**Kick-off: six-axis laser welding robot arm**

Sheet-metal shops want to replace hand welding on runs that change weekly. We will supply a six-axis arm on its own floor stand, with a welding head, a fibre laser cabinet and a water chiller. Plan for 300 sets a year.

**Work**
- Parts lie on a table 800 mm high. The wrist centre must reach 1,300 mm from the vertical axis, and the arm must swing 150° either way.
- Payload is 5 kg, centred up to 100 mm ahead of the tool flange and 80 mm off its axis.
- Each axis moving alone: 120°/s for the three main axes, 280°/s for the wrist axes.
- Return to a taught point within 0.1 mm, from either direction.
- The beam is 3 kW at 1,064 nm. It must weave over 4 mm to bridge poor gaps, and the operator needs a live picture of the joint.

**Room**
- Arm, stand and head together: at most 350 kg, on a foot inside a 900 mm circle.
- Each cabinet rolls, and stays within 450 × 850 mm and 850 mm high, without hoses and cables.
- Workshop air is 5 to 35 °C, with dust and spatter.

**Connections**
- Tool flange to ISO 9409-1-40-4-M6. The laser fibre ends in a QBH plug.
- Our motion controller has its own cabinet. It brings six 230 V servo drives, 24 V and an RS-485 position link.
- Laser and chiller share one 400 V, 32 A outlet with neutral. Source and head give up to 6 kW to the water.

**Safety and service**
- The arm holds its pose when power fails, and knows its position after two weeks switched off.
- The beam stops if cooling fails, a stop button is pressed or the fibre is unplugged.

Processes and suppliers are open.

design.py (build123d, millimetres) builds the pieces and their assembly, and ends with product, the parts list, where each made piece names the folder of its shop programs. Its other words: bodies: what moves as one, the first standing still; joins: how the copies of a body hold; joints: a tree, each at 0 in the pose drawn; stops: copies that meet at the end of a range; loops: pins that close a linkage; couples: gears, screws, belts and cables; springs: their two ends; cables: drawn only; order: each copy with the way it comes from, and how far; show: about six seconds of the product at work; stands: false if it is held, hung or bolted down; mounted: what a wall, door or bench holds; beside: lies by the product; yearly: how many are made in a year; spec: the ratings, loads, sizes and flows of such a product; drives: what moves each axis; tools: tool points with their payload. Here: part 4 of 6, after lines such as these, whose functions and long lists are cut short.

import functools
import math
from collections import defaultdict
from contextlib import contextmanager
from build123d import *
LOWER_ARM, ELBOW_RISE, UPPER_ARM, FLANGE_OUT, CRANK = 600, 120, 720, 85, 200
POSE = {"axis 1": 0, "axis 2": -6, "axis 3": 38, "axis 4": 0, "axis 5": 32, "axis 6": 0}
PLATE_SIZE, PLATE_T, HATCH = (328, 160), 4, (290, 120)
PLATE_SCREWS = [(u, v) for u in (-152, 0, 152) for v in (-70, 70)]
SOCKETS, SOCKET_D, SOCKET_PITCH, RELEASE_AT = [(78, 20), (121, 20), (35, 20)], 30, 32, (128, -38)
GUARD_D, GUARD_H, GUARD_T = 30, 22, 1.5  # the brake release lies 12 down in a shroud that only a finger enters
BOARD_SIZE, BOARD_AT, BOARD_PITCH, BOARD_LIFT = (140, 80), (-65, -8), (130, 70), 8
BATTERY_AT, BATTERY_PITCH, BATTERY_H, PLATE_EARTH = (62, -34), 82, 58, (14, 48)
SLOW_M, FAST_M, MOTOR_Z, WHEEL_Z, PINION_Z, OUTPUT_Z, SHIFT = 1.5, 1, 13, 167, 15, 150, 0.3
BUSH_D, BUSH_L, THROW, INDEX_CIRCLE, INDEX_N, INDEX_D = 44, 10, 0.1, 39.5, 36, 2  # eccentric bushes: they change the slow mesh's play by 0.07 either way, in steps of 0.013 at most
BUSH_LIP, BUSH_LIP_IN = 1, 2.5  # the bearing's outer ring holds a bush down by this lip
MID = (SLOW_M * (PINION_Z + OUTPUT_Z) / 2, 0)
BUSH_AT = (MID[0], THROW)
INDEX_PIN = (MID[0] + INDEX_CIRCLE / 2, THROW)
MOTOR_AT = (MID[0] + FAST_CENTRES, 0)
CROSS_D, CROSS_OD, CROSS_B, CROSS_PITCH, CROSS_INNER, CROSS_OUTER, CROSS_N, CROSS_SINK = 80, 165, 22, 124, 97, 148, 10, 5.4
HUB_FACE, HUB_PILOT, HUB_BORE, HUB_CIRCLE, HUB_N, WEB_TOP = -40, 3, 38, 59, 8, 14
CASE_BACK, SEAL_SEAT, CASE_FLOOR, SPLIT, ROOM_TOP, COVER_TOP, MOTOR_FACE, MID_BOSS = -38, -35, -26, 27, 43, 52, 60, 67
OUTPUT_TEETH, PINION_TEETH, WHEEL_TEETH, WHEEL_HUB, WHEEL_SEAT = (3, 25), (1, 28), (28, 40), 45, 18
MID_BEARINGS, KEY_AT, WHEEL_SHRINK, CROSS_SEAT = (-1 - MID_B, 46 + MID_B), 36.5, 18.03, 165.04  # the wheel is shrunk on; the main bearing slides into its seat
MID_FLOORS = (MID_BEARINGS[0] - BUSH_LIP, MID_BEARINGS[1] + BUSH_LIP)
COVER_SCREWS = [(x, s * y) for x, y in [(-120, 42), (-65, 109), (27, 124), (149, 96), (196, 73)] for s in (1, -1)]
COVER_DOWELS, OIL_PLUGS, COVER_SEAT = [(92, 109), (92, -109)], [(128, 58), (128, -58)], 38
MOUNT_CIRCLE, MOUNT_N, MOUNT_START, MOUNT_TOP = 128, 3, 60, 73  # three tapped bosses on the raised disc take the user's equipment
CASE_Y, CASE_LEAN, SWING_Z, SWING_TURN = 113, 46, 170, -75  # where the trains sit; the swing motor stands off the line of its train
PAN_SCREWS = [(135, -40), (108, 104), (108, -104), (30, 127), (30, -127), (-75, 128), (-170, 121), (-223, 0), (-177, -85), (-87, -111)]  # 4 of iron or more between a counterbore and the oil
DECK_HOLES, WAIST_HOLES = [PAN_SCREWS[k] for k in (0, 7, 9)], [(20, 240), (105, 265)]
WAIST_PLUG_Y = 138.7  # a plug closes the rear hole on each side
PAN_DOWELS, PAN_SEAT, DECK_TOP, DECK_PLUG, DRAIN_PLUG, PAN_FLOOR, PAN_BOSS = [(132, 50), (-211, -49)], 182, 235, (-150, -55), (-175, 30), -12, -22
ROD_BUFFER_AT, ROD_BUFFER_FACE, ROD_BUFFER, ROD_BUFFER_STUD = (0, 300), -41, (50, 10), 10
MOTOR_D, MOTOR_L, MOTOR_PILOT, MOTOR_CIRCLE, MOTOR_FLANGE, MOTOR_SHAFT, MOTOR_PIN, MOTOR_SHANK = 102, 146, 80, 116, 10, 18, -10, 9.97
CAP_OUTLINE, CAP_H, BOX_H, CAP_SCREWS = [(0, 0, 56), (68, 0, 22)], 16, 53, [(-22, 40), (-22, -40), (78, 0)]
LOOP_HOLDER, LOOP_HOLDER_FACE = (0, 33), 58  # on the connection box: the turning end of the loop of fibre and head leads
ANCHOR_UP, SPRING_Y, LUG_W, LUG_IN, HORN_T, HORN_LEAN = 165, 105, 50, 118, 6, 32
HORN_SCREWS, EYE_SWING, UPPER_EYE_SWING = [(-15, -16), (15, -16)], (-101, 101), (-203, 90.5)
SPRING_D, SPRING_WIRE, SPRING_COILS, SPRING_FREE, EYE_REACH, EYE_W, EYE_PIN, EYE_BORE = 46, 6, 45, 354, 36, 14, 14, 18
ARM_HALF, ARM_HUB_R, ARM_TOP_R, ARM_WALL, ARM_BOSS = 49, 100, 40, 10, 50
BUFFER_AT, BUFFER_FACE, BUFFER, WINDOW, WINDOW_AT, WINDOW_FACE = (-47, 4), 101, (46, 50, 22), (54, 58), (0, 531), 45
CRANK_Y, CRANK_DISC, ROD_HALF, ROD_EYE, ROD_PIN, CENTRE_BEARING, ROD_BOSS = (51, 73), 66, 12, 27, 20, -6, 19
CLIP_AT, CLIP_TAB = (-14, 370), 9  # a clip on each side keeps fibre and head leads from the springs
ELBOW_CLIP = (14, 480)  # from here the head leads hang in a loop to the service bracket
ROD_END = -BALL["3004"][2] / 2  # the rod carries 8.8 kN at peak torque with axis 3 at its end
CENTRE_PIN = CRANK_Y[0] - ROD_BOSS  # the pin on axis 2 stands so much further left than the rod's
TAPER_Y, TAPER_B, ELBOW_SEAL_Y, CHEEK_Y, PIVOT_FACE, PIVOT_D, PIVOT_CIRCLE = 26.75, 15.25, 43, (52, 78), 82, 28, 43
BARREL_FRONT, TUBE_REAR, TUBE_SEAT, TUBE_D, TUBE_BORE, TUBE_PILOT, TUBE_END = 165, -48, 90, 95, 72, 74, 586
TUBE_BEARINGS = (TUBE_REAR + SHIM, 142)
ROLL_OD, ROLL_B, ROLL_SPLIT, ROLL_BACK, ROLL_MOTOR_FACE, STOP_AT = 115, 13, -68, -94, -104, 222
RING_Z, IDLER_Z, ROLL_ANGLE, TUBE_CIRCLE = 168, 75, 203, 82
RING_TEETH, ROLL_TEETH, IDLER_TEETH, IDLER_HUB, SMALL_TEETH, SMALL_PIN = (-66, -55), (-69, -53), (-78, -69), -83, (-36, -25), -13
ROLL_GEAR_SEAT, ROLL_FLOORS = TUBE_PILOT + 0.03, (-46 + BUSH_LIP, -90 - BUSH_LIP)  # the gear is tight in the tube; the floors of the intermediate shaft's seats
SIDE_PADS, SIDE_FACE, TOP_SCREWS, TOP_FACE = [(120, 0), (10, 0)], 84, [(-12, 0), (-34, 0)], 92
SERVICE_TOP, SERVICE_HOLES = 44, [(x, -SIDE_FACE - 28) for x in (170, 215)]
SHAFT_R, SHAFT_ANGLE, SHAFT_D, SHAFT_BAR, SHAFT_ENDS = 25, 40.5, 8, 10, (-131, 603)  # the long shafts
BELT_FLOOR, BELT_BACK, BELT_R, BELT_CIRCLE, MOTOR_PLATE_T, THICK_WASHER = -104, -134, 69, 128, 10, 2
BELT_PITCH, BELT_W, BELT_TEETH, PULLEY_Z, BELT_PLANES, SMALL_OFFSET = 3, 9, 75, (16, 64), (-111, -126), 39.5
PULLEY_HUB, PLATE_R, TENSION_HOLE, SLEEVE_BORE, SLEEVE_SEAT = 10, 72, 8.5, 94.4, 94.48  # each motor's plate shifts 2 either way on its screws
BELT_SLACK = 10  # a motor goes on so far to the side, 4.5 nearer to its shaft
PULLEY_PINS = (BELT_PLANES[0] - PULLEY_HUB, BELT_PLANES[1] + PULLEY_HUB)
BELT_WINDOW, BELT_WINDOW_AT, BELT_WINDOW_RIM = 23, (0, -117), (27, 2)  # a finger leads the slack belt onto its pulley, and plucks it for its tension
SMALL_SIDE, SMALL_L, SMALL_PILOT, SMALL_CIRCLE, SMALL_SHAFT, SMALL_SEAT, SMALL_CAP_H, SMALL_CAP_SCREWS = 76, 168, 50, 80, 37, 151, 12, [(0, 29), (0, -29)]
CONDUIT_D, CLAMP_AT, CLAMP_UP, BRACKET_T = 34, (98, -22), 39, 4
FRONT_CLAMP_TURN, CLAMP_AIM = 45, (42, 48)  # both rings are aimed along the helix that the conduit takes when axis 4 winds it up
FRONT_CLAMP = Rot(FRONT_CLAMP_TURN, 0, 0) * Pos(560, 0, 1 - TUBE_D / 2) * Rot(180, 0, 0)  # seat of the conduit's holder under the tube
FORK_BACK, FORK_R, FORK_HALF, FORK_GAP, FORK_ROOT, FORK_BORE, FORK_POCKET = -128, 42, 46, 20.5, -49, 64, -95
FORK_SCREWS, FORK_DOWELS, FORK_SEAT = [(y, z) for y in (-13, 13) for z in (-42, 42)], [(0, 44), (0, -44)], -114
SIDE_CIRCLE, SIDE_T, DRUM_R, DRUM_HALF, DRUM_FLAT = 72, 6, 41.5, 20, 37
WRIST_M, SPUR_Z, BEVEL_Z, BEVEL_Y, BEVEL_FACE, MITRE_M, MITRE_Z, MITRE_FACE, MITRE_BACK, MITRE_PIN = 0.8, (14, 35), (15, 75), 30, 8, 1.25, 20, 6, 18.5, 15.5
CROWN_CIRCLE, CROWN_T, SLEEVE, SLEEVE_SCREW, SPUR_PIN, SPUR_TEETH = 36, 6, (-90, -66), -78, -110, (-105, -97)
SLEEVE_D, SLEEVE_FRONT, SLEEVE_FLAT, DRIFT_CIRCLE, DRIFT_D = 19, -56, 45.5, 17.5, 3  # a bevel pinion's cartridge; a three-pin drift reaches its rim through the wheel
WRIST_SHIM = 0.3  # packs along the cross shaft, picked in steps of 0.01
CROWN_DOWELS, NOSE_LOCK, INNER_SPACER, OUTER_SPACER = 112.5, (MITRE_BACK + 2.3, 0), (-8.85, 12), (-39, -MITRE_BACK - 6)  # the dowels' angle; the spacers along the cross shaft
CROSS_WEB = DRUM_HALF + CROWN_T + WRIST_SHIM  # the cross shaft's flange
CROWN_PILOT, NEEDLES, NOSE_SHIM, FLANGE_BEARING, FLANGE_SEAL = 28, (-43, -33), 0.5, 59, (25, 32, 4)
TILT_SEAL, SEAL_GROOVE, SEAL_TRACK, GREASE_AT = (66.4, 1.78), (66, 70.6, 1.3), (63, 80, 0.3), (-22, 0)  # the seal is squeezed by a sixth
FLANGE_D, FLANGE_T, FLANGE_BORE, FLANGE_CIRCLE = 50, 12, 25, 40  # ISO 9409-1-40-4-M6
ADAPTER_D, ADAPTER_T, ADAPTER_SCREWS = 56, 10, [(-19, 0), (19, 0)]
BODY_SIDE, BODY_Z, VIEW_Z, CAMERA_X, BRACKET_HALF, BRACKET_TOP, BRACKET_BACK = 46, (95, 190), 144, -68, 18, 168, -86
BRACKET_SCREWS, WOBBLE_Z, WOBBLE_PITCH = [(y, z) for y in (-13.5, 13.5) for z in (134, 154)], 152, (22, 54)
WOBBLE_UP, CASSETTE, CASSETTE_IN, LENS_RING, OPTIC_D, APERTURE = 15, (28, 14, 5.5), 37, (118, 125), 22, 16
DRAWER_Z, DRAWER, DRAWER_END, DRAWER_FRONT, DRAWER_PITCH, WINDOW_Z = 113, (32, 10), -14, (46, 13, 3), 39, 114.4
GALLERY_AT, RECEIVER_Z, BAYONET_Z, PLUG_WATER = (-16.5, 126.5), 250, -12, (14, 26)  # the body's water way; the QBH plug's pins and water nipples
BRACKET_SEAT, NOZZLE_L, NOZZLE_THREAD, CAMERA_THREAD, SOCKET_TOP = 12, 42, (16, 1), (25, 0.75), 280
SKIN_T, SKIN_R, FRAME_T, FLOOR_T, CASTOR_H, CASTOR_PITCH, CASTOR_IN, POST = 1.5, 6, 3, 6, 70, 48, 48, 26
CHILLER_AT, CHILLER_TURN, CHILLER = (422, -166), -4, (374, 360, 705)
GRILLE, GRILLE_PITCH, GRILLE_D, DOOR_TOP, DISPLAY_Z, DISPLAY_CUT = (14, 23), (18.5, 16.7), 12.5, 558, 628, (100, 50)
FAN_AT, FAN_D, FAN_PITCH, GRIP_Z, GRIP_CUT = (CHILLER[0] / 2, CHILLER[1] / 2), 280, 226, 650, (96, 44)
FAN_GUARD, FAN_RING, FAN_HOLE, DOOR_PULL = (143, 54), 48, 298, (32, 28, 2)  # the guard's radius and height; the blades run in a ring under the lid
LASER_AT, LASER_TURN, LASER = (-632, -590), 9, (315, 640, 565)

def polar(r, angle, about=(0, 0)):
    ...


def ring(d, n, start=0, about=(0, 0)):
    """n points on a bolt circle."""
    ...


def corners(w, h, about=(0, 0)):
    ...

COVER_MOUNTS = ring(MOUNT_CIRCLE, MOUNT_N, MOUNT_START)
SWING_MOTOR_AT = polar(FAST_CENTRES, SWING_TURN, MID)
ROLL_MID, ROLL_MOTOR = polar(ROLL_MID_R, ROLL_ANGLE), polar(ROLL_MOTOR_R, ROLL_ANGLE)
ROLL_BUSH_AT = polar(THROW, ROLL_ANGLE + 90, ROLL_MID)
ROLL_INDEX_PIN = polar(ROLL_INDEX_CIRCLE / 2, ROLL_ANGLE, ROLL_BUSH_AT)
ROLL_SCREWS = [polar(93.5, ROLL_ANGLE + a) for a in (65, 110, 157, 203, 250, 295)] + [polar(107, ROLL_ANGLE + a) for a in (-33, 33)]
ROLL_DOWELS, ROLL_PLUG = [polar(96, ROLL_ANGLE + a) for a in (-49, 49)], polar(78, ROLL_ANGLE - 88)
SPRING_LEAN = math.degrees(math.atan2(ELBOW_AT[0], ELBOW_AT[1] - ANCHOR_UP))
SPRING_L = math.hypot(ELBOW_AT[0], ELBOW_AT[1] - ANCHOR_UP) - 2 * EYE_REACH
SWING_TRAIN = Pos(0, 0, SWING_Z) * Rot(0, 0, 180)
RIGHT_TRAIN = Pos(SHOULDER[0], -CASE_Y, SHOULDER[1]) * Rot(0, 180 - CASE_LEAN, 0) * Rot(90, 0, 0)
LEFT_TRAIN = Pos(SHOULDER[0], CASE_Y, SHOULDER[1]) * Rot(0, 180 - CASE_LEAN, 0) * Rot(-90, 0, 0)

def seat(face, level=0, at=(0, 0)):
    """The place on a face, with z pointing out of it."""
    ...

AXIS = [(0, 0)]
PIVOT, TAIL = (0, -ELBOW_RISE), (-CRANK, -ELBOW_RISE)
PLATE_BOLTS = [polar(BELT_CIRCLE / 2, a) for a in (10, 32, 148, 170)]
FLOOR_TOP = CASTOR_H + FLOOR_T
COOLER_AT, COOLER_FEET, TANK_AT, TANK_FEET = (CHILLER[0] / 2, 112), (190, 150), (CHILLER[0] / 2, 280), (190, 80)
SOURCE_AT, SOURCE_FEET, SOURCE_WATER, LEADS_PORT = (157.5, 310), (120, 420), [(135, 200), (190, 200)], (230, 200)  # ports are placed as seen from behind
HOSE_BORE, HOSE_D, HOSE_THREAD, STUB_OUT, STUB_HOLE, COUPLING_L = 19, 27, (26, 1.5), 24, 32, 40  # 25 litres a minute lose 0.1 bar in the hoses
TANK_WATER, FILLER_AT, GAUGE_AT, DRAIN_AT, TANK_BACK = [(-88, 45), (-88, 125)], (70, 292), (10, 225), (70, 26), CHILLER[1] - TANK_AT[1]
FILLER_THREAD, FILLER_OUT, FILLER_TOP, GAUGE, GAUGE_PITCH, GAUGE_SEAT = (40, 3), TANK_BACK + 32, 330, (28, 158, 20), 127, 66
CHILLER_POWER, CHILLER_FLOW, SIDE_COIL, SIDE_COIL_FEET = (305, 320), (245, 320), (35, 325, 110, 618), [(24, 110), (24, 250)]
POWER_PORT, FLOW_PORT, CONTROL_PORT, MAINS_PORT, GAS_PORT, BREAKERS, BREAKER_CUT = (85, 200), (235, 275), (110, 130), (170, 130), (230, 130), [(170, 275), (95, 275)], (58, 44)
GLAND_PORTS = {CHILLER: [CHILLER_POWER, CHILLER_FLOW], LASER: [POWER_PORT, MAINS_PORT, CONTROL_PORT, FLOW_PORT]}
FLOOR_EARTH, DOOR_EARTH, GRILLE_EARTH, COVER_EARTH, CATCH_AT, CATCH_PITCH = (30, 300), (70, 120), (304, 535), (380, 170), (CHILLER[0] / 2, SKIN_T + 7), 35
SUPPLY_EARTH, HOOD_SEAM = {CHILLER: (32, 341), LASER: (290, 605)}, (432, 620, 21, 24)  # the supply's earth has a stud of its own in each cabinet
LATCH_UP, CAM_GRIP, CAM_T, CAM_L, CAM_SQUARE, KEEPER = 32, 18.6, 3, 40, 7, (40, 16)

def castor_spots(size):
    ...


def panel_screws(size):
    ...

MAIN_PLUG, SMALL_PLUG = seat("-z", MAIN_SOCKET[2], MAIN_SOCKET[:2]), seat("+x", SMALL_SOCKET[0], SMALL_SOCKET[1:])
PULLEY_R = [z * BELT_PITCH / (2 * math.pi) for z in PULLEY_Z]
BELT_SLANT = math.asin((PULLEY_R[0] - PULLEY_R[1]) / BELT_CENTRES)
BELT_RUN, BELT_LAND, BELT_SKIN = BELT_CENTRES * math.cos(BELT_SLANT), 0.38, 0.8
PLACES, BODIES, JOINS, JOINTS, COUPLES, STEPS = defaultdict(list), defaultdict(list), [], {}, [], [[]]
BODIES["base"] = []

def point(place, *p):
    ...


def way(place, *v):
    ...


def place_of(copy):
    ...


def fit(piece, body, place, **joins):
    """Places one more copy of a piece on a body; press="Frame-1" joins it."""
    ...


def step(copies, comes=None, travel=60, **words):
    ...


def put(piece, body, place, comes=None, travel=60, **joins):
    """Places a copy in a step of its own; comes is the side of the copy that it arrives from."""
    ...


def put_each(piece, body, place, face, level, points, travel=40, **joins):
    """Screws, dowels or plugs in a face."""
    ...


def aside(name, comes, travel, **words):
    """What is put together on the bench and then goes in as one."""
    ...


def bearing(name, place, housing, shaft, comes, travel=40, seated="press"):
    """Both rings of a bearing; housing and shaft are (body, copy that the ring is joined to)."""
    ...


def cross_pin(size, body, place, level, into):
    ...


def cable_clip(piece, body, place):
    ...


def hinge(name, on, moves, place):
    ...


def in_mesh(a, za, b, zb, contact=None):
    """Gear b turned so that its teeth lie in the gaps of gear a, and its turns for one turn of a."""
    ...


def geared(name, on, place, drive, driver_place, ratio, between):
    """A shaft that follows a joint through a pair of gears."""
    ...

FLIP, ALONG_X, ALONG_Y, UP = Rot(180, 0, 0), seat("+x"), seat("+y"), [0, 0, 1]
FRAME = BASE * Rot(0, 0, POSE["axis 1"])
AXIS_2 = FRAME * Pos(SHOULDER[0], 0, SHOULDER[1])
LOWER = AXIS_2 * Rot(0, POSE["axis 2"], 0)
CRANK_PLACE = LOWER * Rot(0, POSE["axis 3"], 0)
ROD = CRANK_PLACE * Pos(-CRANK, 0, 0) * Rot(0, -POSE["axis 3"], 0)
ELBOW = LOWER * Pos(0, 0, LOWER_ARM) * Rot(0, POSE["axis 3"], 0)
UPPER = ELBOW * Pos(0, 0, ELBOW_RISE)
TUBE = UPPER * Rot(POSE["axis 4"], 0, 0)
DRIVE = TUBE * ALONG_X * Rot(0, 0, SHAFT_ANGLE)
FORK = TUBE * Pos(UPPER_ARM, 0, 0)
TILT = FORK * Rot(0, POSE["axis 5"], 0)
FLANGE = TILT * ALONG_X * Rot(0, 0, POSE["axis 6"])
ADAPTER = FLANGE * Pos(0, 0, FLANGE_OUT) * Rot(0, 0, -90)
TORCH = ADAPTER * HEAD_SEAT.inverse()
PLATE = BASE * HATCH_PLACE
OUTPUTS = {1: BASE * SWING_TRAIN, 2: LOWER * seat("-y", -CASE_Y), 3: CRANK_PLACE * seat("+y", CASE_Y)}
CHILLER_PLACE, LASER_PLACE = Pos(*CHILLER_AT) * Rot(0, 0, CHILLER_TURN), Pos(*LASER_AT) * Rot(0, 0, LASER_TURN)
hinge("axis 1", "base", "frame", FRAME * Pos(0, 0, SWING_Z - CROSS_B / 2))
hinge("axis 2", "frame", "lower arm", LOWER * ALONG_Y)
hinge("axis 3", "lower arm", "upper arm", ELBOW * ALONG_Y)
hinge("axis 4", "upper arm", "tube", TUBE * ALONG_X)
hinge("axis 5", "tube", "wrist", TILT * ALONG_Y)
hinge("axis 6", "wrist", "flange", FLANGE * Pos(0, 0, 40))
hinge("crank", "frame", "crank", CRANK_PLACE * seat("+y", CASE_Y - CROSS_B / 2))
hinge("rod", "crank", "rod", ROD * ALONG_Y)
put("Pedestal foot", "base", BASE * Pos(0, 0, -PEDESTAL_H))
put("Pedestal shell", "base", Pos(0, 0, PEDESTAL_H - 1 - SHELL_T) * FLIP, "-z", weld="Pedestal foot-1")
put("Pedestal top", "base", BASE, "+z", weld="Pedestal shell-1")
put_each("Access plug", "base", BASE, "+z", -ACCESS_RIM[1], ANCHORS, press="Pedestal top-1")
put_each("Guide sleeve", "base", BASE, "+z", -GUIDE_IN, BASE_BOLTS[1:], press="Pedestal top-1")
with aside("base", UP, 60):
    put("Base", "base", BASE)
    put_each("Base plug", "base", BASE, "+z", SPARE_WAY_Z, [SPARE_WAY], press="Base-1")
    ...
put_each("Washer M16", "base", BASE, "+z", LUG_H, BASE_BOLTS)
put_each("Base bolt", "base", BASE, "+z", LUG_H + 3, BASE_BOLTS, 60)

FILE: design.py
with aside("connector plate", way(PLATE), 80):
    put("Connector plate", "base", PLATE)
    put_each("Earth stud", "base", PLATE, "-z", 0, [PLATE_EARTH], weld="Connector plate-1")
    for piece, at in zip(("Signal socket", "Power socket", "Interlock socket"), SOCKETS):
        put(piece, "base", PLATE * seat("+z", PLATE_T, at), "+z")
        put_each("Screw M3x6", "base", PLATE, "+z", PLATE_T + 3, corners(SOCKET_PITCH, SOCKET_PITCH, at))
    put_each("Button guard", "base", PLATE, "+z", PLATE_T, [RELEASE_AT])
    put_each("Brake button", "base", PLATE, "+z", PLATE_T + GUARD_T, [RELEASE_AT])
    put_each("Button nut", "base", PLATE, "-z", 0, [RELEASE_AT])
    put_each("Standoff", "base", PLATE, "-z", 0, corners(*BOARD_PITCH, BOARD_AT))
    put("Measurement board", "base", PLATE * seat("-z", -BOARD_LIFT, BOARD_AT), "+z")
    put_each("Screw M3x6", "base", PLATE, "-z", -BOARD_LIFT - 1.6, corners(*BOARD_PITCH, BOARD_AT))
    put("Battery", "base", PLATE * seat("-z", 0, BATTERY_AT), "+z")
    put_each("Screw M3x6", "base", PLATE, "-z", -3, ring(BATTERY_PITCH, 2, 0, BATTERY_AT))
put_each("Screw M5x10", "base", PLATE, "+z", PLATE_T, PLATE_SCREWS)
put("Interlock plug", "base", place_of("Interlock socket-1"), "+z", 30)


def eccentric_bush(n, train, end, case):
    """An index pin, a bush and a bearing in a gear case (end 0) or its cover (end 1)."""
    face, level = ("+z", "-z")[end], MID_FLOORS[end]
    floor = train * Pos(*BUSH_AT, level) * Rot(0, 180 * end, 0)
    put("Coiled pin 2x6", "frame", train * seat(face, level, INDEX_PIN) * Pos(0, 0, -3), "+z", 40, press=case)
    bush = put("Eccentric bush", "frame", floor, "+z", 40)
    bearing("Intermediate bearing", floor * Pos(0, -THROW, BUSH_LIP), ("frame", bush), (f"intermediate {n}", f"Pinion shaft-{n}"), "+z")


def seal_and_bush(n, train, case):
    put("Hub seal", "frame", train * Pos(0, 0, SEAL_SEAT), "+z", 80, press=case)
    eccentric_bush(n, train, 0, case)


def end_cap(train, level, case):
    put("End cap", "frame", train * Pos(*BUSH_AT, level), "-z", 20, press=case)


def gear_train(n, train, link, joint):
    with aside(f"output {n}", way(train), 90):  # the inner ring lies on the press's anvil, so the rollers carry nothing
        step([fit("Main bearing outer", "frame", train * Pos(0, 0, -CROSS_B)), fit("Main bearing inner", link, OUTPUTS[n] * Pos(0, 0, -CROSS_B))])
        gear = put("Output gear", link, OUTPUTS[n], "+z", 90, press=f"Main bearing inner-{n}")
        put_each("Screw M5x25", link, OUTPUTS[n], "+z", WEB_TOP, ring(CROSS_INNER, CROSS_N), 60)
    put_each("Screw M5x25", "frame", train, "+z", -CROSS_SINK, ring(CROSS_OUTER, CROSS_N), 70)
    body, (mid, ratio) = f"intermediate {n}", in_mesh(OUTPUTS[n], OUTPUT_Z, train * Pos(*MID), PINION_Z)
    with aside(body, way(train), 70):
        shaft = put("Pinion shaft", body, mid)
        put("Key 6x14", body, mid * Pos(WHEEL_SEAT / 2 - 3.5, 0, KEY_AT), "+x", 20)
        put("First wheel", body, mid, "+z", press=shaft)
        put("Shim ring", body, mid * Pos(0, 0, WHEEL_HUB), "+z")  # sets the taper bearings' preload
    geared(body, "frame", mid * Pos(0, 0, 22), joint, train, -ratio if link == "base" else ratio, [shaft, gear])


def main_motor(n, place):
    body, wheel = f"rotor {n}", f"First wheel-{n}"
    rotor, ratio = in_mesh(place_of(wheel), WHEEL_Z, place, MOTOR_Z)
    with aside(f"motor {n}", way(place), 60):
        _, shaft = step([fit("Main motor stator", "frame", place), fit("Main motor rotor", body, rotor)])
        pinion = put("Motor pinion", body, rotor, "-z", glue=shaft)  # retaining compound; the pin carries the torque
        cross_pin("3x18", body, rotor, MOTOR_PIN, shaft)
    put_each("Screw M6x20", "frame", place, "+z", MOTOR_FLANGE, ring(MOTOR_CIRCLE, 4, 45), 170)
    top = place * Pos(0, 0, MOTOR_L)
    if n == 1:
        put("Connection box", "frame", top, "+z")
        top = top * Pos(0, 0, BOX_H)
    put("Motor cap", "frame", top, "+z")
    put_each("Screw M4x70" if n == 1 else "Screw M4x16", "frame", top, "+z", 9, CAP_SCREWS, 90)
    geared(body, "frame", rotor * Pos(0, 0, 60), f"intermediate {n}", place_of(wheel), ratio, [pinion, wheel])


# Axis 1
SWING = FRAME * SWING_TRAIN
with aside("gear unit", UP, 200):
    put("Gear pan", "frame", FRAME)
    put_each("Oil plug", "frame", FRAME, "-z", SWING_Z + PAN_FLOOR + 1.5, [DRAIN_PLUG])
    seal_and_bush(1, SWING, "Gear pan-1")
    gear_train(1, SWING, "base", "axis 1")
    put_each("Pin 8x20", "frame", FRAME, "+z", SWING_Z + SPLIT - 10, PAN_DOWELS, press="Gear pan-1")
    with aside("frame", UP, 60):
        eccentric_bush(1, SWING, 1, put("Frame", "frame", FRAME))
    put_each("Screw M8x30", "frame", FRAME, "-z", PAN_SEAT, PAN_SCREWS, 70)
    end_cap(SWING, PAN_BOSS, "Gear pan-1")
put_each("Screw M10x75", "base", SWING, "+z", WEB_TOP, ring(HUB_CIRCLE, HUB_N), 140)
put("Cable tube", "base", SWING * Pos(0, 0, WEB_TOP), "+z", 80, glue="Output gear-1")  # retaining compound, which also seals it
put("Cable tube seal", "frame", FRAME * Pos(0, 0, DECK_TOP) * FLIP, "-z", press="Frame-1")
put_each("Oil plug", "frame", FRAME, "+z", SWING_Z + COVER_TOP + 2, [DECK_PLUG])
for side, looks in ((1, "+y"), (-1, "-y")):
    put_each("Frame plug", "frame", FRAME, looks, side * WAIST_PLUG_Y, WAIST_HOLES[:1], 20, press="Frame-1")
main_motor(1, SWING * Pos(*SWING_MOTOR_AT, MOTOR_FACE) * Rot(0, 0, -90))
put("Lead holder", "frame", place_of("Connection box-1") * seat("+y", LOOP_HOLDER_FACE, LOOP_HOLDER) * Rot(0, 0, -25), "+z")

# Axes 2 and 3
SHOULDERS = [(2, FRAME * RIGHT_TRAIN, "lower arm", "axis 2"), (3, FRAME * LEFT_TRAIN, "crank", "crank")]
for n, train, *_ in SHOULDERS:
    seal_and_bush(n, train, "Frame-1")
with aside("lower arm", way(FRAME, 1, 0, 0), 380):
    put("Crank", "crank", CRANK_PLACE)
    for pin, x, y in (("Centre pin", 0, CENTRE_PIN), ("Rod pin", -CRANK, 0)):
        put(pin, "crank", CRANK_PLACE * seat("+y", y, (x, 0)), "-z", press="Crank-1")
    centre = LOWER * seat("+y", CENTRE_PIN + CENTRE_BEARING)
    step([fit("Bearing 6004 outer", "lower arm", centre), fit("Bearing 6004 inner", "crank", centre, press="Centre pin-1")], way(centre, 0, 0, -1), 40)
    put_each("End washer", "crank", centre, "-z", 0, AXIS, 20)
    put_each("Screw M8x16", "crank", centre, "-z", -2, AXIS, 30)
    put("Lower arm", "lower arm", LOWER, "-y")
    for k, (side, looks) in enumerate(((1, "+y"), (-1, "-y")), 1):
        bearing("Elbow bearing", ELBOW * seat(looks, side * TAPER_Y), ("lower arm", "Lower arm-1"), ("upper arm", f"Elbow pin-{k}"), "+z")
        put("Elbow seal", "lower arm", ELBOW * seat(looks, side * ARM_BOSS) * FLIP, "-z", press="Lower arm-1")
    put("Window boot", "lower arm", LOWER * seat("+x", WINDOW_FACE, WINDOW_AT), "+z", press="Lower arm-1")
    put("Buffer", "lower arm", LOWER * seat("+x", BUFFER_FACE, BUFFER_AT), "+z")
    put_each("Buffer screw", "lower arm", LOWER, "+x", BUFFER_FACE + BUFFER[2] - 9, [BUFFER_AT])
    cable_clip("Fibre clip", "lower arm", LOWER * seat("+y", ARM_HALF, CLIP_AT))
    cable_clip("Lead clip", "lower arm", LOWER * seat("-y", -ARM_HALF, CLIP_AT))
    cable_clip("Lead clip", "lower arm", LOWER * seat("-y", -ARM_HALF, ELBOW_CLIP) * Rot(0, 0, 120))
    put_each("Rod buffer", "lower arm", LOWER, "-x", ROD_BUFFER_FACE, [ROD_BUFFER_AT])  # the rod lands on it at both ends of axis 3
for n, train, link, joint in SHOULDERS:
    gear_train(n, train, link, joint)
    put_each("Screw M10x75", link, OUTPUTS[n], "+z", WEB_TOP, ring(HUB_CIRCLE, HUB_N), 110)
    put_each("Pin 8x20", "frame", train, "+z", SPLIT - 10, COVER_DOWELS, press="Frame-1")
    with aside(f"gear cover {n}", way(train), 60):
        eccentric_bush(n, train, 1, put("Gear cover", "frame", train))
    put_each("Screw M8x25", "frame", train, "+z", COVER_SEAT, COVER_SCREWS, 60)
    end_cap(train, CASE_BACK, "Frame-1")
    put_each("Oil plug", "frame", train, "+z", COVER_TOP - 2, OIL_PLUGS)
    main_motor(n, train * Pos(*MOTOR_AT, MOTOR_FACE))
put_each("Screw M8x10", "frame", FRAME * LEFT_TRAIN, "+z", MOUNT_TOP, COVER_MOUNTS)


def wrist_motor_screws(body, place):
    put_each("Tie screw", body, place, "+z", SMALL_SEAT, ring(SMALL_CIRCLE, 4, 45), 190)
    put("Wrist motor cap", body, place * Pos(0, 0, SMALL_L), "+z")
    put_each("Screw M4x16", body, place, "+z", SMALL_L + 7, SMALL_CAP_SCREWS)


def roll_bush(end, case):
    """An index pin and a bush of axis 4's intermediate shaft, in the housing (end 0) or its cover (end 1)."""
    put("Coiled pin 2x6", "upper arm", UPPER * seat(("-x", "+x")[end], ROLL_FLOORS[end], ROLL_INDEX_PIN) * Pos(0, 0, -3), "+z", 40, press=case)
    put("Roll bush", "upper arm", ROLL_BUSHES[end], "+z", 40)


# Upper arm
REAR, AHEAD = way(UPPER, -1, 0, 0), way(UPPER, 1, 0, 0)
ROLL_BUSHES = [UPPER * seat("+x", level, ROLL_BUSH_AT) * Rot(0, 0, ROLL_ANGLE) * Rot(0, 180 - 180 * end, 0) for end, level in enumerate(ROLL_FLOORS)]
CROSS = TILT * ALONG_Y * Rot(0, 0, 90)
CROWNS = {5: TILT * seat("-y", -BEVEL_Y), 6: CROSS * Pos(0, 0, BEVEL_Y)}
SIDES = {5: -1, 6: 1}
BEVELS = {n: in_mesh(CROWNS[n], BEVEL_Z[1], FORK * seat("+x", 0, (s * BEVEL_Y, 0)), BEVEL_Z[0], point(FORK, -WRIST_M * BEVEL_Z[1] / 2, s * (BEVEL_Y - WRIST_M * BEVEL_Z[0] / 2), 0)) for n, s in SIDES.items()}
SPURS = {n: in_mesh(BEVELS[n][0], SPUR_Z[1], DRIVE * Pos(s * SHAFT_R, 0), SPUR_Z[0]) for n, s in SIDES.items()}
BELTS = {n: DRIVE * Pos(0, s * SMALL_OFFSET, level) * Rot(0, 0, math.degrees(math.atan2(-s * SMALL_OFFSET, s * SHAFT_R))) for (n, s), level in zip(SIDES.items(), BELT_PLANES)}

with aside("upper arm", way(LOWER), 200):
    put("Elbow housing", "upper arm", UPPER)
    put("Rod pin", "upper arm", UPPER * seat("+y", 0, TAIL), "-z", press="Elbow housing-1")
    with aside("arm tube", AHEAD, 240):  # the front bearing passes the smaller rear seat and the relief, and is pressed on by its inner ring
        put("Arm tube", "tube", TUBE)
        put("Tube seal", "upper arm", UPPER * seat("-x", BARREL_FRONT), "+z", 230, press="Elbow housing-1")
        bearing("Tube bearing", UPPER * seat("+x", TUBE_BEARINGS[1]), ("upper arm", "Elbow housing-1"), ("tube", "Arm tube-1"), "-z", 220)
    bearing("Tube bearing", UPPER * seat("+x", TUBE_BEARINGS[0]), ("upper arm", "Elbow housing-1"), ("tube", "Arm tube-1"), "-z")
    put_each("Screw M12x8", "tube", TUBE, "+z", TUBE_D / 2 - 1.5, [(STOP_AT, 0)])
    mid, ratio = in_mesh(DRIVE, RING_Z, UPPER * seat("+x", 0, ROLL_MID), PINION_Z)
    roll_bush(0, "Elbow housing-1")
    put("Tube shim", "tube", DRIVE * Pos(0, 0, TUBE_REAR), "-z")  # sets the tube bearings' preload
    with aside("roll gears", REAR, 60):  # the gear lies between the shaft's wheel and its front bearing, so both go in together, in mesh
        put("Roll pinion shaft", "intermediate 4", mid)
        put("Key 4x10", "intermediate 4", mid * Pos(3.5, 0, -76), "+x", 20)
        put("Roll wheel", "intermediate 4", mid, "-z")
        put("Roll shim", "intermediate 4", mid * Pos(0, 0, -84), "-z")
        for floor in ROLL_BUSHES:  # pressed on by their inner rings; the outer rings slide into the bushes
            place = floor * Pos(0, -THROW, BUSH_LIP)
            step([fit("Bearing 6900 outer", "upper arm", place), fit("Bearing 6900 inner", "intermediate 4", place, press="Roll pinion shaft-1")], way(place, 0, 0, -1), 40)
        step([fit("Roll gear", "tube", DRIVE, press="Arm tube-1")], way(UPPER, 0, *polar(-1, ROLL_ANGLE)), 40)
    geared("intermediate 4", "upper arm", mid * Pos(0, 0, ROLL_SPLIT), "axis 4", DRIVE, ratio, ["Roll pinion shaft-1", "Roll gear-1"])
    put_each("Pin 4x16", "upper arm", UPPER, "-x", ROLL_SPLIT + 8, ROLL_DOWELS, press="Elbow housing-1")
    with aside("roll cover", REAR, 60):
        roll_bush(1, put("Roll cover", "upper arm", UPPER))
    put_each("Screw M5x25", "upper arm", UPPER, "-x", ROLL_SPLIT - 15, ROLL_SCREWS)
    put_each("Oil plug", "upper arm", UPPER, "-x", ROLL_BACK + 1.5, [ROLL_PLUG])
    put("Tube seal", "upper arm", UPPER * seat("+x", ROLL_BACK), "-z", press="Roll cover-1")
    with aside("belt housing", REAR, 60):
        put("Seal sleeve", "tube", DRIVE * Pos(0, 0, -96), "+z", press=put("Belt housing", "tube", DRIVE))
    put_each("Screw M5x60", "tube", DRIVE, "-z", BELT_FLOOR + 6, ring(TUBE_CIRCLE, 6, 30), 110)
    put_each("Pin 4x16", "tube", TUBE, "+x", TUBE_END - 5, FORK_DOWELS, press="Arm tube-1")
    put("Nose plate", "tube", TUBE, "+x")
    for k, (n, s) in enumerate(SIDES.items(), 1):
        body, shaft, over = f"shaft {n}", SPURS[n][0], FLIP if n == 5 else Pos()
        groove = BELTS[n] * Rot(0, 0, 90 + math.degrees(BELT_RUN / PULLEY_R[1] - BELT_SLANT))
        shaft = max((shaft * Rot(0, 0, 360 * tooth / SPUR_Z[0]) for tooth in range(SPUR_Z[0] // 2)), key=lambda p: math.cos(PULLEY_Z[1] * math.radians((groove.inverse() * p).orientation.Z)))  # the pulley's grooves meet the belt's teeth
        with aside(body, REAR, 760):
            rod = put("Drive shaft", body, shaft)
            bearing("Bearing 688", shaft * Pos(0, 0, BELT_FLOOR), ("tube", "Belt housing-1"), (body, rod), "-z")
            put("Short pulley spacer" if n == 5 else "Long pulley spacer", body, shaft * Pos(0, 0, BELT_FLOOR) * FLIP, "+z")
            step([fit("Shaft pulley", body, shaft * Pos(0, 0, BELT_PLANES[k - 1]) * over)], REAR)
            cross_pin("2.5x16", body, shaft, PULLEY_PINS[k - 1], rod)
        bearing("Bearing 688", shaft * Pos(0, 0, UPPER_ARM + FORK_BACK - 5), ("tube", "Nose plate-1"), (body, rod), "+z")
        put("Shaft pinion", body, shaft, "+z")
        cross_pin("2.5x12", body, shaft, SHAFT_ENDS[1] - 5, f"Shaft pinion-{k}")
        put("Timing belt", "tube", BELTS[n], "-z")
    for n, s in SIDES.items():
        body, half = f"rotor {n}", DRIVE * Rot(0, 0, 90 - 90 * s)
        place = DRIVE * Pos(0, s * SMALL_OFFSET, BELT_BACK - MOTOR_PLATE_T) * Rot(0, 0, 180) * FLIP
        pulley = BELTS[n] * Rot(0, 0, 90 - math.degrees(BELT_SLANT)) * FLIP
        with aside(f"motor {n}", None, 0, path=[[BELT_SLACK * c for c in way(half, 1, 0, 0)], [60 * c for c in REAR]]):  # its pulley enters the slack belt, and the plate slides home until that is taut
            step([fit("Wrist motor stator", "tube", place), fit("Wrist motor rotor", body, Location(place.position, pulley.orientation) * Rot(0, 0, -90))])
            put("Motor pulley", body, pulley, "-z")
            put_each("Set screw M4x5", body, pulley, "+x", SHAFT_D / 2 + 4.5, [(0, PULLEY_HUB)])
            put("Motor plate", "tube", half, "+z")
            wrist_motor_screws("tube", place)
        for x, y in PLATE_BOLTS:  # slid in from the side
            step([fit("Washer M4", "tube", half * seat("-z", BELT_BACK - MOTOR_PLATE_T, (x, y)))], path=[[length * c for c in move] for length, move in ((10, REAR), (10, way(half, x, 0, 0)), (200, REAR))])
        put_each("Screw M4x20", "tube", half, "-z", BELT_BACK - MOTOR_PLATE_T - THICK_WASHER, PLATE_BOLTS, 200)
        put_each("Belt plug", "tube", half, "+y", BELT_R - BELT_WINDOW_RIM[1], [BELT_WINDOW_AT], 12, press="Belt housing-1")
        hinge(body, "tube", body, place * Pos(0, 0, 60))
    place = UPPER * seat("+x", ROLL_MOTOR_FACE, ROLL_MOTOR) * Rot(0, 0, ROLL_ANGLE + 90) * FLIP
    rotor, ratio = in_mesh(mid, IDLER_Z, place, PINION_Z)
    with aside("motor 4", REAR, 60):
        step([fit("Wrist motor stator", "upper arm", place), fit("Wrist motor rotor", "rotor 4", rotor)])
        put("Roll motor pinion", "rotor 4", rotor, "-z")
        cross_pin("2.5x12", "rotor 4", rotor, SMALL_PIN, "Roll motor pinion-1")
    wrist_motor_screws("upper arm", place)
    geared("rotor 4", "upper arm", rotor * Pos(0, 0, 60), "intermediate 4", mid, ratio, ["Roll motor pinion-1", "Roll wheel-1"])
    put("Service bracket", "upper arm", UPPER, "-y")
    put_each("Screw M8x16", "upper arm", UPPER, "-y", -SIDE_FACE - 4, SIDE_PADS)
    put_each("Bracket grommet", "upper arm", UPPER, "+z", SERVICE_TOP, SERVICE_HOLES[:1], snap="Service bracket-1")
    with aside("conduit bracket", way(UPPER), 60):
        put_each("Clinch nut", "upper arm", UPPER, "-z", TOP_FACE, [CLAMP_AT], press=put("Conduit bracket", "upper arm", UPPER))
    put_each("Screw M6x14", "upper arm", UPPER, "+z", TOP_FACE + BRACKET_T, TOP_SCREWS)
    put("Conduit clamp", "upper arm", UPPER * Pos(*CLAMP_AT, TOP_FACE + BRACKET_T) * Rot(0, 0, CLAMP_AIM[0]), "+z")
    put("Lead holder", "tube", TUBE * FRONT_CLAMP * Rot(0, 0, CLAMP_AIM[1]), "+z")
for looks, hand in (("+y", "left"), ("-y", "right")):
    with aside(f"{hand} elbow pin", way(ELBOW * seat(looks)), 80):
        put("Elbow pin", "upper arm", ELBOW * seat(looks))
        put("Elbow shim", "upper arm", ELBOW * seat(looks) * Pos(0, 0, TAPER_Y + TAPER_B), "-z")  # sets the taper bearings' preload
    put_each("Screw M5x16", "upper arm", ELBOW * seat(looks), "+z", PIVOT_FACE + 2.5, ring(PIVOT_CIRCLE, 4, 45))

# Parallel rod
with aside("rod", way(ROD, 0, -1, 0), 30):
    put("Parallel rod", "rod", ROD)
    for z, pin in ((0, ("crank", "Rod pin-1")), (LOWER_ARM, ("upper arm", "Rod pin-2"))):
        bearing("Rod bearing", ROD * seat("+y", ROD_END, (0, z)), ("rod", "Parallel rod-1"), pin, "-z", seated="glue")
for z, body in ((0, "crank"), (LOWER_ARM, "upper arm")):
    put_each("Rod washer", body, ROD, "-y", ROD_END, [(0, z)], 20)
    put_each("Screw M8x16", body, ROD, "-y", ROD_END - 2, [(0, z)], 30)

# Balancing springs
for k, (side, looks, hand) in enumerate(((1, "+y", "left"), (-1, "-y", "right")), 1):
    anchor = AXIS_2 * Pos(0, 0, ANCHOR_UP)
    low = anchor * Pos(0, side * SPRING_Y, 0) * Rot(0, SPRING_LEAN, 0)
    ends = [(low, f"{hand} lower eye", "frame", -side), (low * Pos(0, 0, SPRING_L + 2 * EYE_REACH) * Rot(0, 180, 0), f"{hand} upper eye", "upper arm", side)]
    with aside(f"{hand} spring", way(low, 0, side, 0), 80, turn={"at": point(ELBOW), "axis": way(low, 0, -1, 0), "angle": 10}):
        put("Balancing spring", f"{hand} lower eye", low * Pos(0, 0, EYE_REACH) * Rot(0, 0, 90), linked=f"Spring eye-{2 * k - 1}")
        for eye, body, on, _ in ends:
            put("Eye bush", body, eye * seat("+y", -EYE_W / 2), "+z", press=put("Spring eye", body, eye, "-z"))
            hinge(body, on, body, eye * ALONG_Y)
    JOINTS[f"{hand} lower eye"]["range"] = [end - SPRING_LEAN for end in EYE_SWING]
    if hand == "right":  # the gear case of axis 4 stands in this eye's way
        JOINTS["right upper eye"]["range"] = [end + POSE["axis 2"] + POSE["axis 3"] - SPRING_LEAN for end in UPPER_EYE_SWING]
    put("Spring pin", "frame", anchor * seat(looks), "+z", press="Frame-1")
    horn = anchor * Rot(0, 0, 90 - 90 * side) * Pos(0, CASE_Y + SPLIT, 0)
    put("Horn", "frame", horn, "+y")
    put_each("Screw M8x16", "frame", horn, "+y", HORN_T, HORN_SCREWS)
    for eye, _, on, out in ends:
        put_each("End washer", on, eye, "+y" if out > 0 else "-y", out * (EYE_W / 2 + 0.2), AXIS, 10)
        put_each("Screw M8x16", on, eye, "+y" if out > 0 else "-y", out * (EYE_W / 2 + 2.2), AXIS, 20)

# Wrist
with aside("wrist", AHEAD, 80):
    put("Wrist fork", "tube", FORK)
    for k, (n, s) in enumerate(SIDES.items(), 1):
        put("Seal track", "tube", FORK * seat("-y" if s > 0 else "+y", s * FORK_GAP), "+x", 100, glue="Wrist fork-1")
        bearing("Bearing 688", SPURS[n][0] * Pos(0, 0, UPPER_ARM + FORK_POCKET), ("tube", "Wrist fork-1"), (f"shaft {n}", f"Shaft pinion-{k}"), "-z")
    with aside("tilt housing", AHEAD, 100):
        put("Tilt housing", "wrist", TILT)
        bearing("Bearing 6800", CROSS * Pos(0, 0, INNER_SPACER[1]), ("wrist", "Tilt housing-1"), ("cross shaft", "Cross shaft-1"), "-z", 50)
        put("Inner spacer", "cross shaft", CROSS, "-z")
        put("Mitre gear", "mitre", CROSS, "-z")
        for side, looks in ((1, "+y"), (-1, "-y")):
            put("Tilt seal", "wrist", TILT * seat(looks, side * (DRUM_HALF - SEAL_GROOVE[2] + FORK_GAP - SEAL_TRACK[2]) / 2), "+z", 10)
    put_each("Coiled pin 3x8", "wrist", TILT, "-y", 4 - DRUM_HALF, ring(CROWN_CIRCLE, 2, CROWN_DOWELS), press="Tilt housing-1")
    with aside("right crown wheel", way(CROWNS[5]), 60):
        crown = put("Crown wheel", "wrist", CROWNS[5])
        put("Wrist shim", "wrist", CROSS * Pos(0, 0, OUTER_SPACER[1] - WRIST_SHIM), "+z")  # preloads the tilt housing's two bearings on the cross shaft by 0.02
        bearing("Bearing 6900", CROSS * Pos(0, 0, OUTER_SPACER[1]), ("wrist", crown), ("cross shaft", "Cross shaft-1"), "+z")
    put_each("Screw M3x12", "wrist", TILT, "-y", -DRUM_HALF - CROWN_T, ring(CROWN_CIRCLE, 4, 45))
    with aside("cross shaft", way(CROSS), 110):
        put("Cross shaft", "cross shaft", CROSS)
        put("Crown shim", "cross shaft", CROSS * Pos(0, 0, CROSS_WEB - WRIST_SHIM), "-z", 90)  # sets the left crown wheel's depth of mesh
        put("Crown wheel", "cross shaft", CROWNS[6], "-z", 90)
        put_each("Screw M3x10", "cross shaft", CROSS, "+z", CROSS_WEB + 4, ring(CROWN_CIRCLE, 4))
    cross_pin("2.5x16", "cross shaft", CROSS, -MITRE_PIN, "Cross shaft-1")
    put_each("Set screw M4x5", "wrist", TILT, "-z", 0.5 - DRUM_R, [(0, -MITRE_PIN)])
    put("Outer spacer", "cross shaft", CROSS, "-z")
    for k, looks in enumerate(("-y", "+y"), 1):  # both go on before the covers, while the shaft's other end can lie on the anvil
        bearing("Bearing 6900", FORK * seat(looks) * Pos(0, 0, 39), ("tube", f"Wrist side cover-{k}"), ("cross shaft", "Cross shaft-1"), "+z")
    for k, (n, s) in enumerate(SIDES.items(), 1):
        cover, body, (bevel, ratio) = FORK * seat("+y" if s > 0 else "-y"), f"bevel {n}", BEVELS[n]
        with aside(f"side cover {n}", way(cover), 60):  # together the two covers' shims preload the cross shaft by 0.04; their difference sets the right crown wheel's depth of mesh
            put("Wrist side cover", "tube", cover)
            put("Wrist shim", "tube", cover * Pos(0, 0, 45), "-z")
        put_each("Screw M3x10", "tube", cover, "+z", FORK_HALF + 3, ring(SIDE_CIRCLE, 4, 45))
        put_each("Set screw M5x6", "tube", cover, "+z", FORK_HALF + SIDE_T, [GREASE_AT])  # grease plug
        put("Centre cap", "tube", cover * Pos(0, 0, FORK_HALF + SIDE_T - 2), "+z", glue=f"Wrist side cover-{k}")
        with aside(body, REAR, 120):
            pinion = put("Bevel pinion", body, bevel)
            place = bevel * Pos(0, 0, NEEDLES[0])  # the needle bearing takes the tooth load, 1.4 kN at peak torque
            step([fit("Needle bearing cup", "tube", place, press="Wrist fork-1"), fit("Needle bearing needles", "tube", place)], REAR, 100)
            put("Needle spacer", "tube", bevel, "-z", 100)
            bearing("Bearing 688", bevel * Pos(0, 0, SLEEVE[1]), ("tube", f"Bearing sleeve-{k}"), (body, pinion), "-z", 100)
            put("Bearing sleeve", "tube", bevel, "-z", 100)
            bearing("Bearing 688", bevel * Pos(0, 0, FORK_POCKET), ("tube", f"Bearing sleeve-{k}"), (body, pinion), "-z")
            wheel = put("Wrist wheel", body, bevel, "-z")
            cross_pin("2.5x12", body, bevel, SPUR_PIN, wheel)
        put_each("Set screw M5x6", "tube", cover, "+z", SLEEVE_FLAT, [(SLEEVE_SCREW, 0)])  # holds the pinion where its mesh was set
        geared(body, "tube", bevel * Pos(0, 0, sum(SLEEVE) / 2), "axis 5", CROWNS[n], ratio, [pinion, f"Crown wheel-{k}"])
        if n == 6:  # the left crown wheel turns with the cross shaft
            COUPLES[-1]["drive"] = "cross shaft"
        geared(f"shaft {n}", "tube", SPURS[n][0] * Pos(0, 0, 240), body, bevel, SPURS[n][1], [f"Shaft pinion-{k}", wheel])
        COUPLES.append({"follows": f"rotor {n}", "drive": f"shaft {n}", "between": [f"Motor pulley-{k}", f"Shaft pulley-{k}"], "belt": f"Timing belt-{k}"})
    mitre = FLANGE * Rot(0, 0, 180 / MITRE_Z) * FLIP
    with aside("nose", way(FLANGE), 60):
        put("Wrist nose", "wrist", TILT * ALONG_X)
        put("Nose shim", "wrist", TILT * seat("+x", DRUM_FLAT), "-z")  # sets the mitre gears' mesh
        with aside("tool flange", way(FLANGE), 90):  # the bearing is pressed on by its inner ring; a split shim behind the flange then pushes the seal home
            put("Tool flange", "flange", FLANGE)
            put_each("Pin 6x12", "flange", FLANGE, "+z", FLANGE_OUT - 6, ring(FLANGE_CIRCLE, 1), press="Tool flange-1")
            put("Flange seal", "wrist", TILT * ALONG_X * Pos(0, 0, FLANGE_OUT - FLANGE_T - 1) * FLIP, "+z", 80, press="Wrist nose-1")
            bearing("Bearing 6804", FLANGE * Pos(0, 0, FLANGE_BEARING), ("wrist", "Wrist nose-1"), ("flange", "Tool flange-1"), "-z", 70)
        bearing("Bearing 6900", FLANGE * Pos(0, 0, MITRE_BACK), ("wrist", "Wrist nose-1"), ("flange", "Tool flange-1"), "-z")
        put("Mitre gear", "flange", mitre, "+z")
        cross_pin("2.5x16", "flange", mitre, -MITRE_PIN, "Tool flange-1")
    put_each("Set screw M5x10", "wrist", TILT, "-z", -27.5 / 2 - 10, [NOSE_LOCK])  # locks the nose's thread
    hinge("cross shaft", "tube", "cross shaft", CROSS)
    geared("mitre", "wrist", CROSS * Pos(0, 0, -MITRE_PIN), "axis 6", mitre, in_mesh(mitre, MITRE_Z, CROSS, MITRE_Z, point(TILT, 10, -10, 0))[1], ["Mitre gear-1", "Mitre gear-2"])
for y, z in FORK_SCREWS:  # laid into its flute, then driven home
    step([fit("Screw M5x30", "tube", FORK * seat("+x", FORK_SEAT, (y, z)))], path=[[35 * c for c in move] for move in (AHEAD, way(FORK, 0, 0, z))])

# The harness's plugs, for motors 1 to 6
for body, motor, socket in [*(("frame", f"Main motor stator-{k}", MAIN_PLUG) for k in (1, 2, 3)), ("upper arm", "Wrist motor stator-3", SMALL_PLUG), *(("tube", f"Wrist motor stator-{k}", SMALL_PLUG) for k in (1, 2))]:
    put("Motor plug", body, place_of(motor) * socket, "+z", 12)

# Welding head
with aside("welding head", way(FLANGE), 30):
    put("Head body", "flange", TORCH)
    put("Beam splitter", "flange", TORCH * seat("-x", 0, (0, VIEW_Z)), "+z", glue="Head body-1")
    put("Head bracket", "flange", TORCH, "-x")
    put_each("Screw M4x45", "flange", TORCH, "+x", BRACKET_SEAT, BRACKET_SCREWS, 80)
    put("Head adapter", "flange", ADAPTER, "-z")
    put_each("Screw M5x12", "flange", ADAPTER, "-z", 5.5, ADAPTER_SCREWS)
    put("Fold mirror", "flange", TORCH * Pos(CAMERA_X, 0, VIEW_Z), "+z", glue="Head bracket-1")
    put("Camera", "flange", TORCH * Pos(CAMERA_X, 0, BRACKET_TOP), "+z")
    wobble = TORCH * seat("+x", BODY_SIDE / 2, (0, WOBBLE_Z))
    wedge = TORCH * Pos(0, 0, WOBBLE_Z + WOBBLE_UP)
    step([fit("Wobble unit", "flange", wobble), fit("Wobble rotor", "wobble", wedge)], way(wobble))
    hinge("wobble", "flange", "wobble", wedge)
    put_each("Screw M3x8", "flange", wobble, "+z", 3, corners(*WOBBLE_PITCH))
    with aside("collimator", way(TORCH), 30):
        put("Collimator barrel", "flange", TORCH)
        put("Collimating lens", "flange", TORCH * Pos(0, 0, BODY_Z[1]) * FLIP, "+z", glue="Collimator barrel-1")  # 60 from the fibre's end
    put("Fibre receiver", "flange", TORCH * Pos(0, 0, RECEIVER_Z), "+z")
    put("Focus lens", "flange", TORCH * Pos(0, 0, LENS_RING[1]), "-z")  # its focus lies 13 beyond the nozzle, and is taught as the tool point
    put("Lens ring", "flange", TORCH, "-z")
    put_each("Set screw M4x10", "flange", TORCH, "-y", -(OPTIC_D - 0.1) / 2 - 10, [(0, sum(LENS_RING) / 2)])
put_each("Screw M6x14", "flange", ADAPTER, "+z", 4, ring(FLANGE_CIRCLE, 4, 45))
step([fit("Fibre plug", "flange", TORCH * Pos(0, 0, SOCKET_TOP))], way(TORCH), 40, turn={"at": point(TORCH), "axis": way(TORCH), "angle": 90})
with aside("window drawer", way(TORCH, 0, 1, 0), 50):
    put("Window drawer", "flange", TORCH)
    put("Protective window", "flange", TORCH * Pos(0, 0, WINDOW_Z), "+z")
    put("O-ring", "flange", TORCH * Pos(0, 0, LENS_RING[0] - 0.8), "+z")
put_each("Thumb screw", "flange", TORCH, "+y", BODY_SIDE / 2 + DRAWER_FRONT[2], ring(DRAWER_PITCH, 2, 0, (0, DRAWER_Z)))
for side, looks in ((1, "+y"), (-1, "-y")):
    put_each("Water fitting", "flange", TORCH, looks, side * BODY_SIDE / 2, [GALLERY_AT])
with aside("focus barrel", way(TORCH, 0, 0, -1), 30):
    put("Focus barrel", "flange", TORCH)
    put("Nozzle", "flange", TORCH, "-z")
put("Gas fitting", "flange", TORCH * seat("-y", -16, (0, 60)), "+z")


STUDS, GLANDS = {}, {}


def earth_stud(sheet, body, place, face, level, points):
    STUDS[sheet] = [place_of(copy) for copy in put_each("Earth stud", body, place, face, level, points, weld=sheet)]


def quarter_turn(name, on, place, panel, pieces=("Lock", "Lock plug")):
    hinge(name, on, name, place)
    JOINTS[name].update(range=[0, 90], holds_by=step([fit(pieces[0], on, place, clamp=panel), fit(pieces[1], name, place)], way(place), 30))
    path = [[length * c for c in move] for length, move in ((80, way(place, 0, 0, -1)), (-40, UP), (LASER[1], way(LASER_PLACE, 0, 1, 0)))]  # through the cabinet's open back
    if on == "door":
        path = [[20 * c for c in way(place, 0, 0, -1)]]
    step([fit("Lock cam", name, place)], path=path)
    step([fit("Screw M5x10", name, place * seat("-z", -CAM_GRIP - CAM_T))], path=path)


def cabinet(name, lid, place, size, front_nuts=(), lid_nuts=()):
    """The welded case; returns the place of the half that faces backward. Its nuts are pressed into the flat sheets."""
    other = place * Pos(*size[:2]) * Rot(0, 0, 180)
    floor = put(f"{name} floor", "base", place)
    walls = ("Chiller vent side" if size == CHILLER else "Laser side", f"{name} side")
    sides = [put(wall, "base", p, "+z", weld=floor) for wall, p in zip(walls, (place, other))]
    ends = [sides, sides]
    if size == CHILLER:
        ends = [[put("Chiller post", "base", corner, "+z", weld=floor) for corner in (p, p * Pos(size[0], 0) * Rot(0, 0, 90))] for p in (place, other)]
    earth_stud(floor, "base", place, "+z", FLOOR_TOP, [SUPPLY_EARTH[size], (size[0] - FLOOR_EARTH[0], FLOOR_EARTH[1])] + [FLOOR_EARTH] * (size == LASER))
    inside = "+y", SKIN_T + FRAME_T
    for k, (piece, p, face, nuts) in enumerate(((f"{name} portal", place, inside, front_nuts), (f"{name} portal", other, inside, panel_screws(size)), (lid, place, ("-z", size[2] - FRAME_T), lid_nuts)), 1):
        with aside(f"{name.lower()} sheet {k}", UP, 60):
            sheet = put(piece, "base", p, weld=sides if piece == lid else ends[k - 1])
            if nuts:
                put_each("Clinch nut", "base", p, *face, nuts, press=sheet)
    return other


def cabinet_close(name, place, other, size):
    glands = GLAND_PORTS[size]
    with aside(f"{name.lower()} back", way(other, 0, -1, 0), 100):
        back = put(f"{name} back", "base", other)
        earth_stud(back, "base", other, "+y", SKIN_T, [DOOR_EARTH])
        GLANDS.update(zip(glands, map(place_of, put_each("Cable gland", "base", other, "-y", 0, glands))))
        put_each("Gland nut", "base", other, "+y", SKIN_T, glands)
        if size == LASER:
            put_each("Grommet", "base", other, "-y", 0, [LEADS_PORT], snap=back)
            put_each("Gas valve", "base", other, "+y", SKIN_T, [GAS_PORT])
            put_each("Gland nut", "base", other, "-y", 0, [GAS_PORT])
            for piece, at in zip(("Main breaker", "Chiller breaker"), BREAKERS):
                put_each(piece, "base", other, "-y", 0, [at], 80, clamp=back)
    put_each("Button screw M6x10", "base", other, "-y", 0, panel_screws(size))
    for at in castor_spots(size):
        put("Castor", "base", place * Pos(*at, CASTOR_H) * Rot(0, 0, 180 if size == LASER and at[1] < size[1] / 2 else 90), "-z")
    put_each("Button screw M6x8", "base", place, "-z", CASTOR_H - 2, [p for at in castor_spots(size) for p in corners(CASTOR_PITCH, CASTOR_PITCH, at)])


def cabinet_unit(piece, place, at, feet):
    put(piece, "base", place * Pos(*at, FLOOR_TOP), "+y", 650)
    put_each("Button screw M6x12", "base", place, "-z", CASTOR_H, corners(*feet, at))


ROBOT_COPIES = {copy for body in BODIES.values() for copy in body}  # what follows stands beside the robot on its own castors

with aside("chiller", [1, 0, 0], 300):
    other = cabinet("Chiller", "Chiller lid", CHILLER_PLACE, CHILLER, panel_screws(CHILLER)[2:], corners(FAN_PITCH, FAN_PITCH, FAN_AT))
    put("Chiller fascia", "base", CHILLER_PLACE, "-y", weld="Chiller portal-1")
    put("Magnet catch", "base", CHILLER_PLACE * Pos(*CATCH_AT, FLOOR_TOP), "+z")
    put_each("Screw M3x8", "base", CHILLER_PLACE, "+z", FLOOR_TOP + 3, ring(CATCH_PITCH, 2, 0, CATCH_AT))
    step([fit("Side coil", "base", CHILLER_PLACE)], path=[[length * c for c in way(CHILLER_PLACE, *move)] for length, move in ((60, (1, 0, 0)), (400, (0, 1, 0)))])
    put_each("Button screw M6x12", "base", CHILLER_PLACE, "-z", CASTOR_H, SIDE_COIL_FEET)
    cabinet_unit("Condensing unit", CHILLER_PLACE, COOLER_AT, COOLER_FEET)
    cabinet_unit("Pump and tank", CHILLER_PLACE, TANK_AT, TANK_FEET)
    TANK = place_of("Pump and tank-1")
    put_each("Level gauge", "base", TANK, "+y", GAUGE_SEAT, [GAUGE_AT])
    put_each("Gauge bolt", "base", TANK, "+y", GAUGE_SEAT + GAUGE[2], ring(GAUGE_PITCH, 2, 90, GAUGE_AT))
    put_each("Drain plug", "base", TANK, "+y", TANK_BACK + 4, [DRAIN_AT])
    put("Fan", "base", CHILLER_PLACE * Pos(*FAN_AT, CHILLER[2]), "+z")
    put_each("Button screw M6x10", "base", CHILLER_PLACE, "+z", CHILLER[2] + 2, corners(FAN_PITCH, FAN_PITCH, FAN_AT))
    place = CHILLER_PLACE * seat("-y", 0, (CHILLER[0] / 2, DISPLAY_Z))
    step([fit("Display", "base", place, clamp="Chiller fascia-1"), fit("Display glass", "base", place)], way(place))
    for p, wall in ((CHILLER_PLACE, "Chiller vent side-1"), (other, "Chiller side-1")):
        put("Grip", "base", p * seat("-x", 0, (CHILLER[1] / 2, GRIP_Z)), "+z", clamp=wall)
    with aside("chiller door", way(CHILLER_PLACE, 0, -1, 0), 60):
        earth_stud(put("Chiller door", "base", CHILLER_PLACE, magnet="Magnet catch-1"), "base", CHILLER_PLACE, "+y", SKIN_T, [GRILLE_EARTH])
    for at, turned in zip(panel_screws(CHILLER)[2:], (0, 180)):
        put("Door pull", "base", CHILLER_PLACE * seat("-y", 0, at) * Rot(0, 0, turned), "+z")
    put_each("Button screw M6x12", "base", CHILLER_PLACE, "-y", -DOOR_PULL[2], panel_screws(CHILLER)[2:])
    cabinet_close("Chiller", CHILLER_PLACE, other, CHILLER)
    put_each("Filler cap", "base", TANK, "+z", FILLER_TOP, [(FILLER_AT[0], FILLER_OUT)])
    put_each("Hose coupling", "base", TANK, "+y", TANK_BACK + STUB_OUT, TANK_WATER)

HOOD = LASER_PLACE * Pos(0, 0, LASER[2])
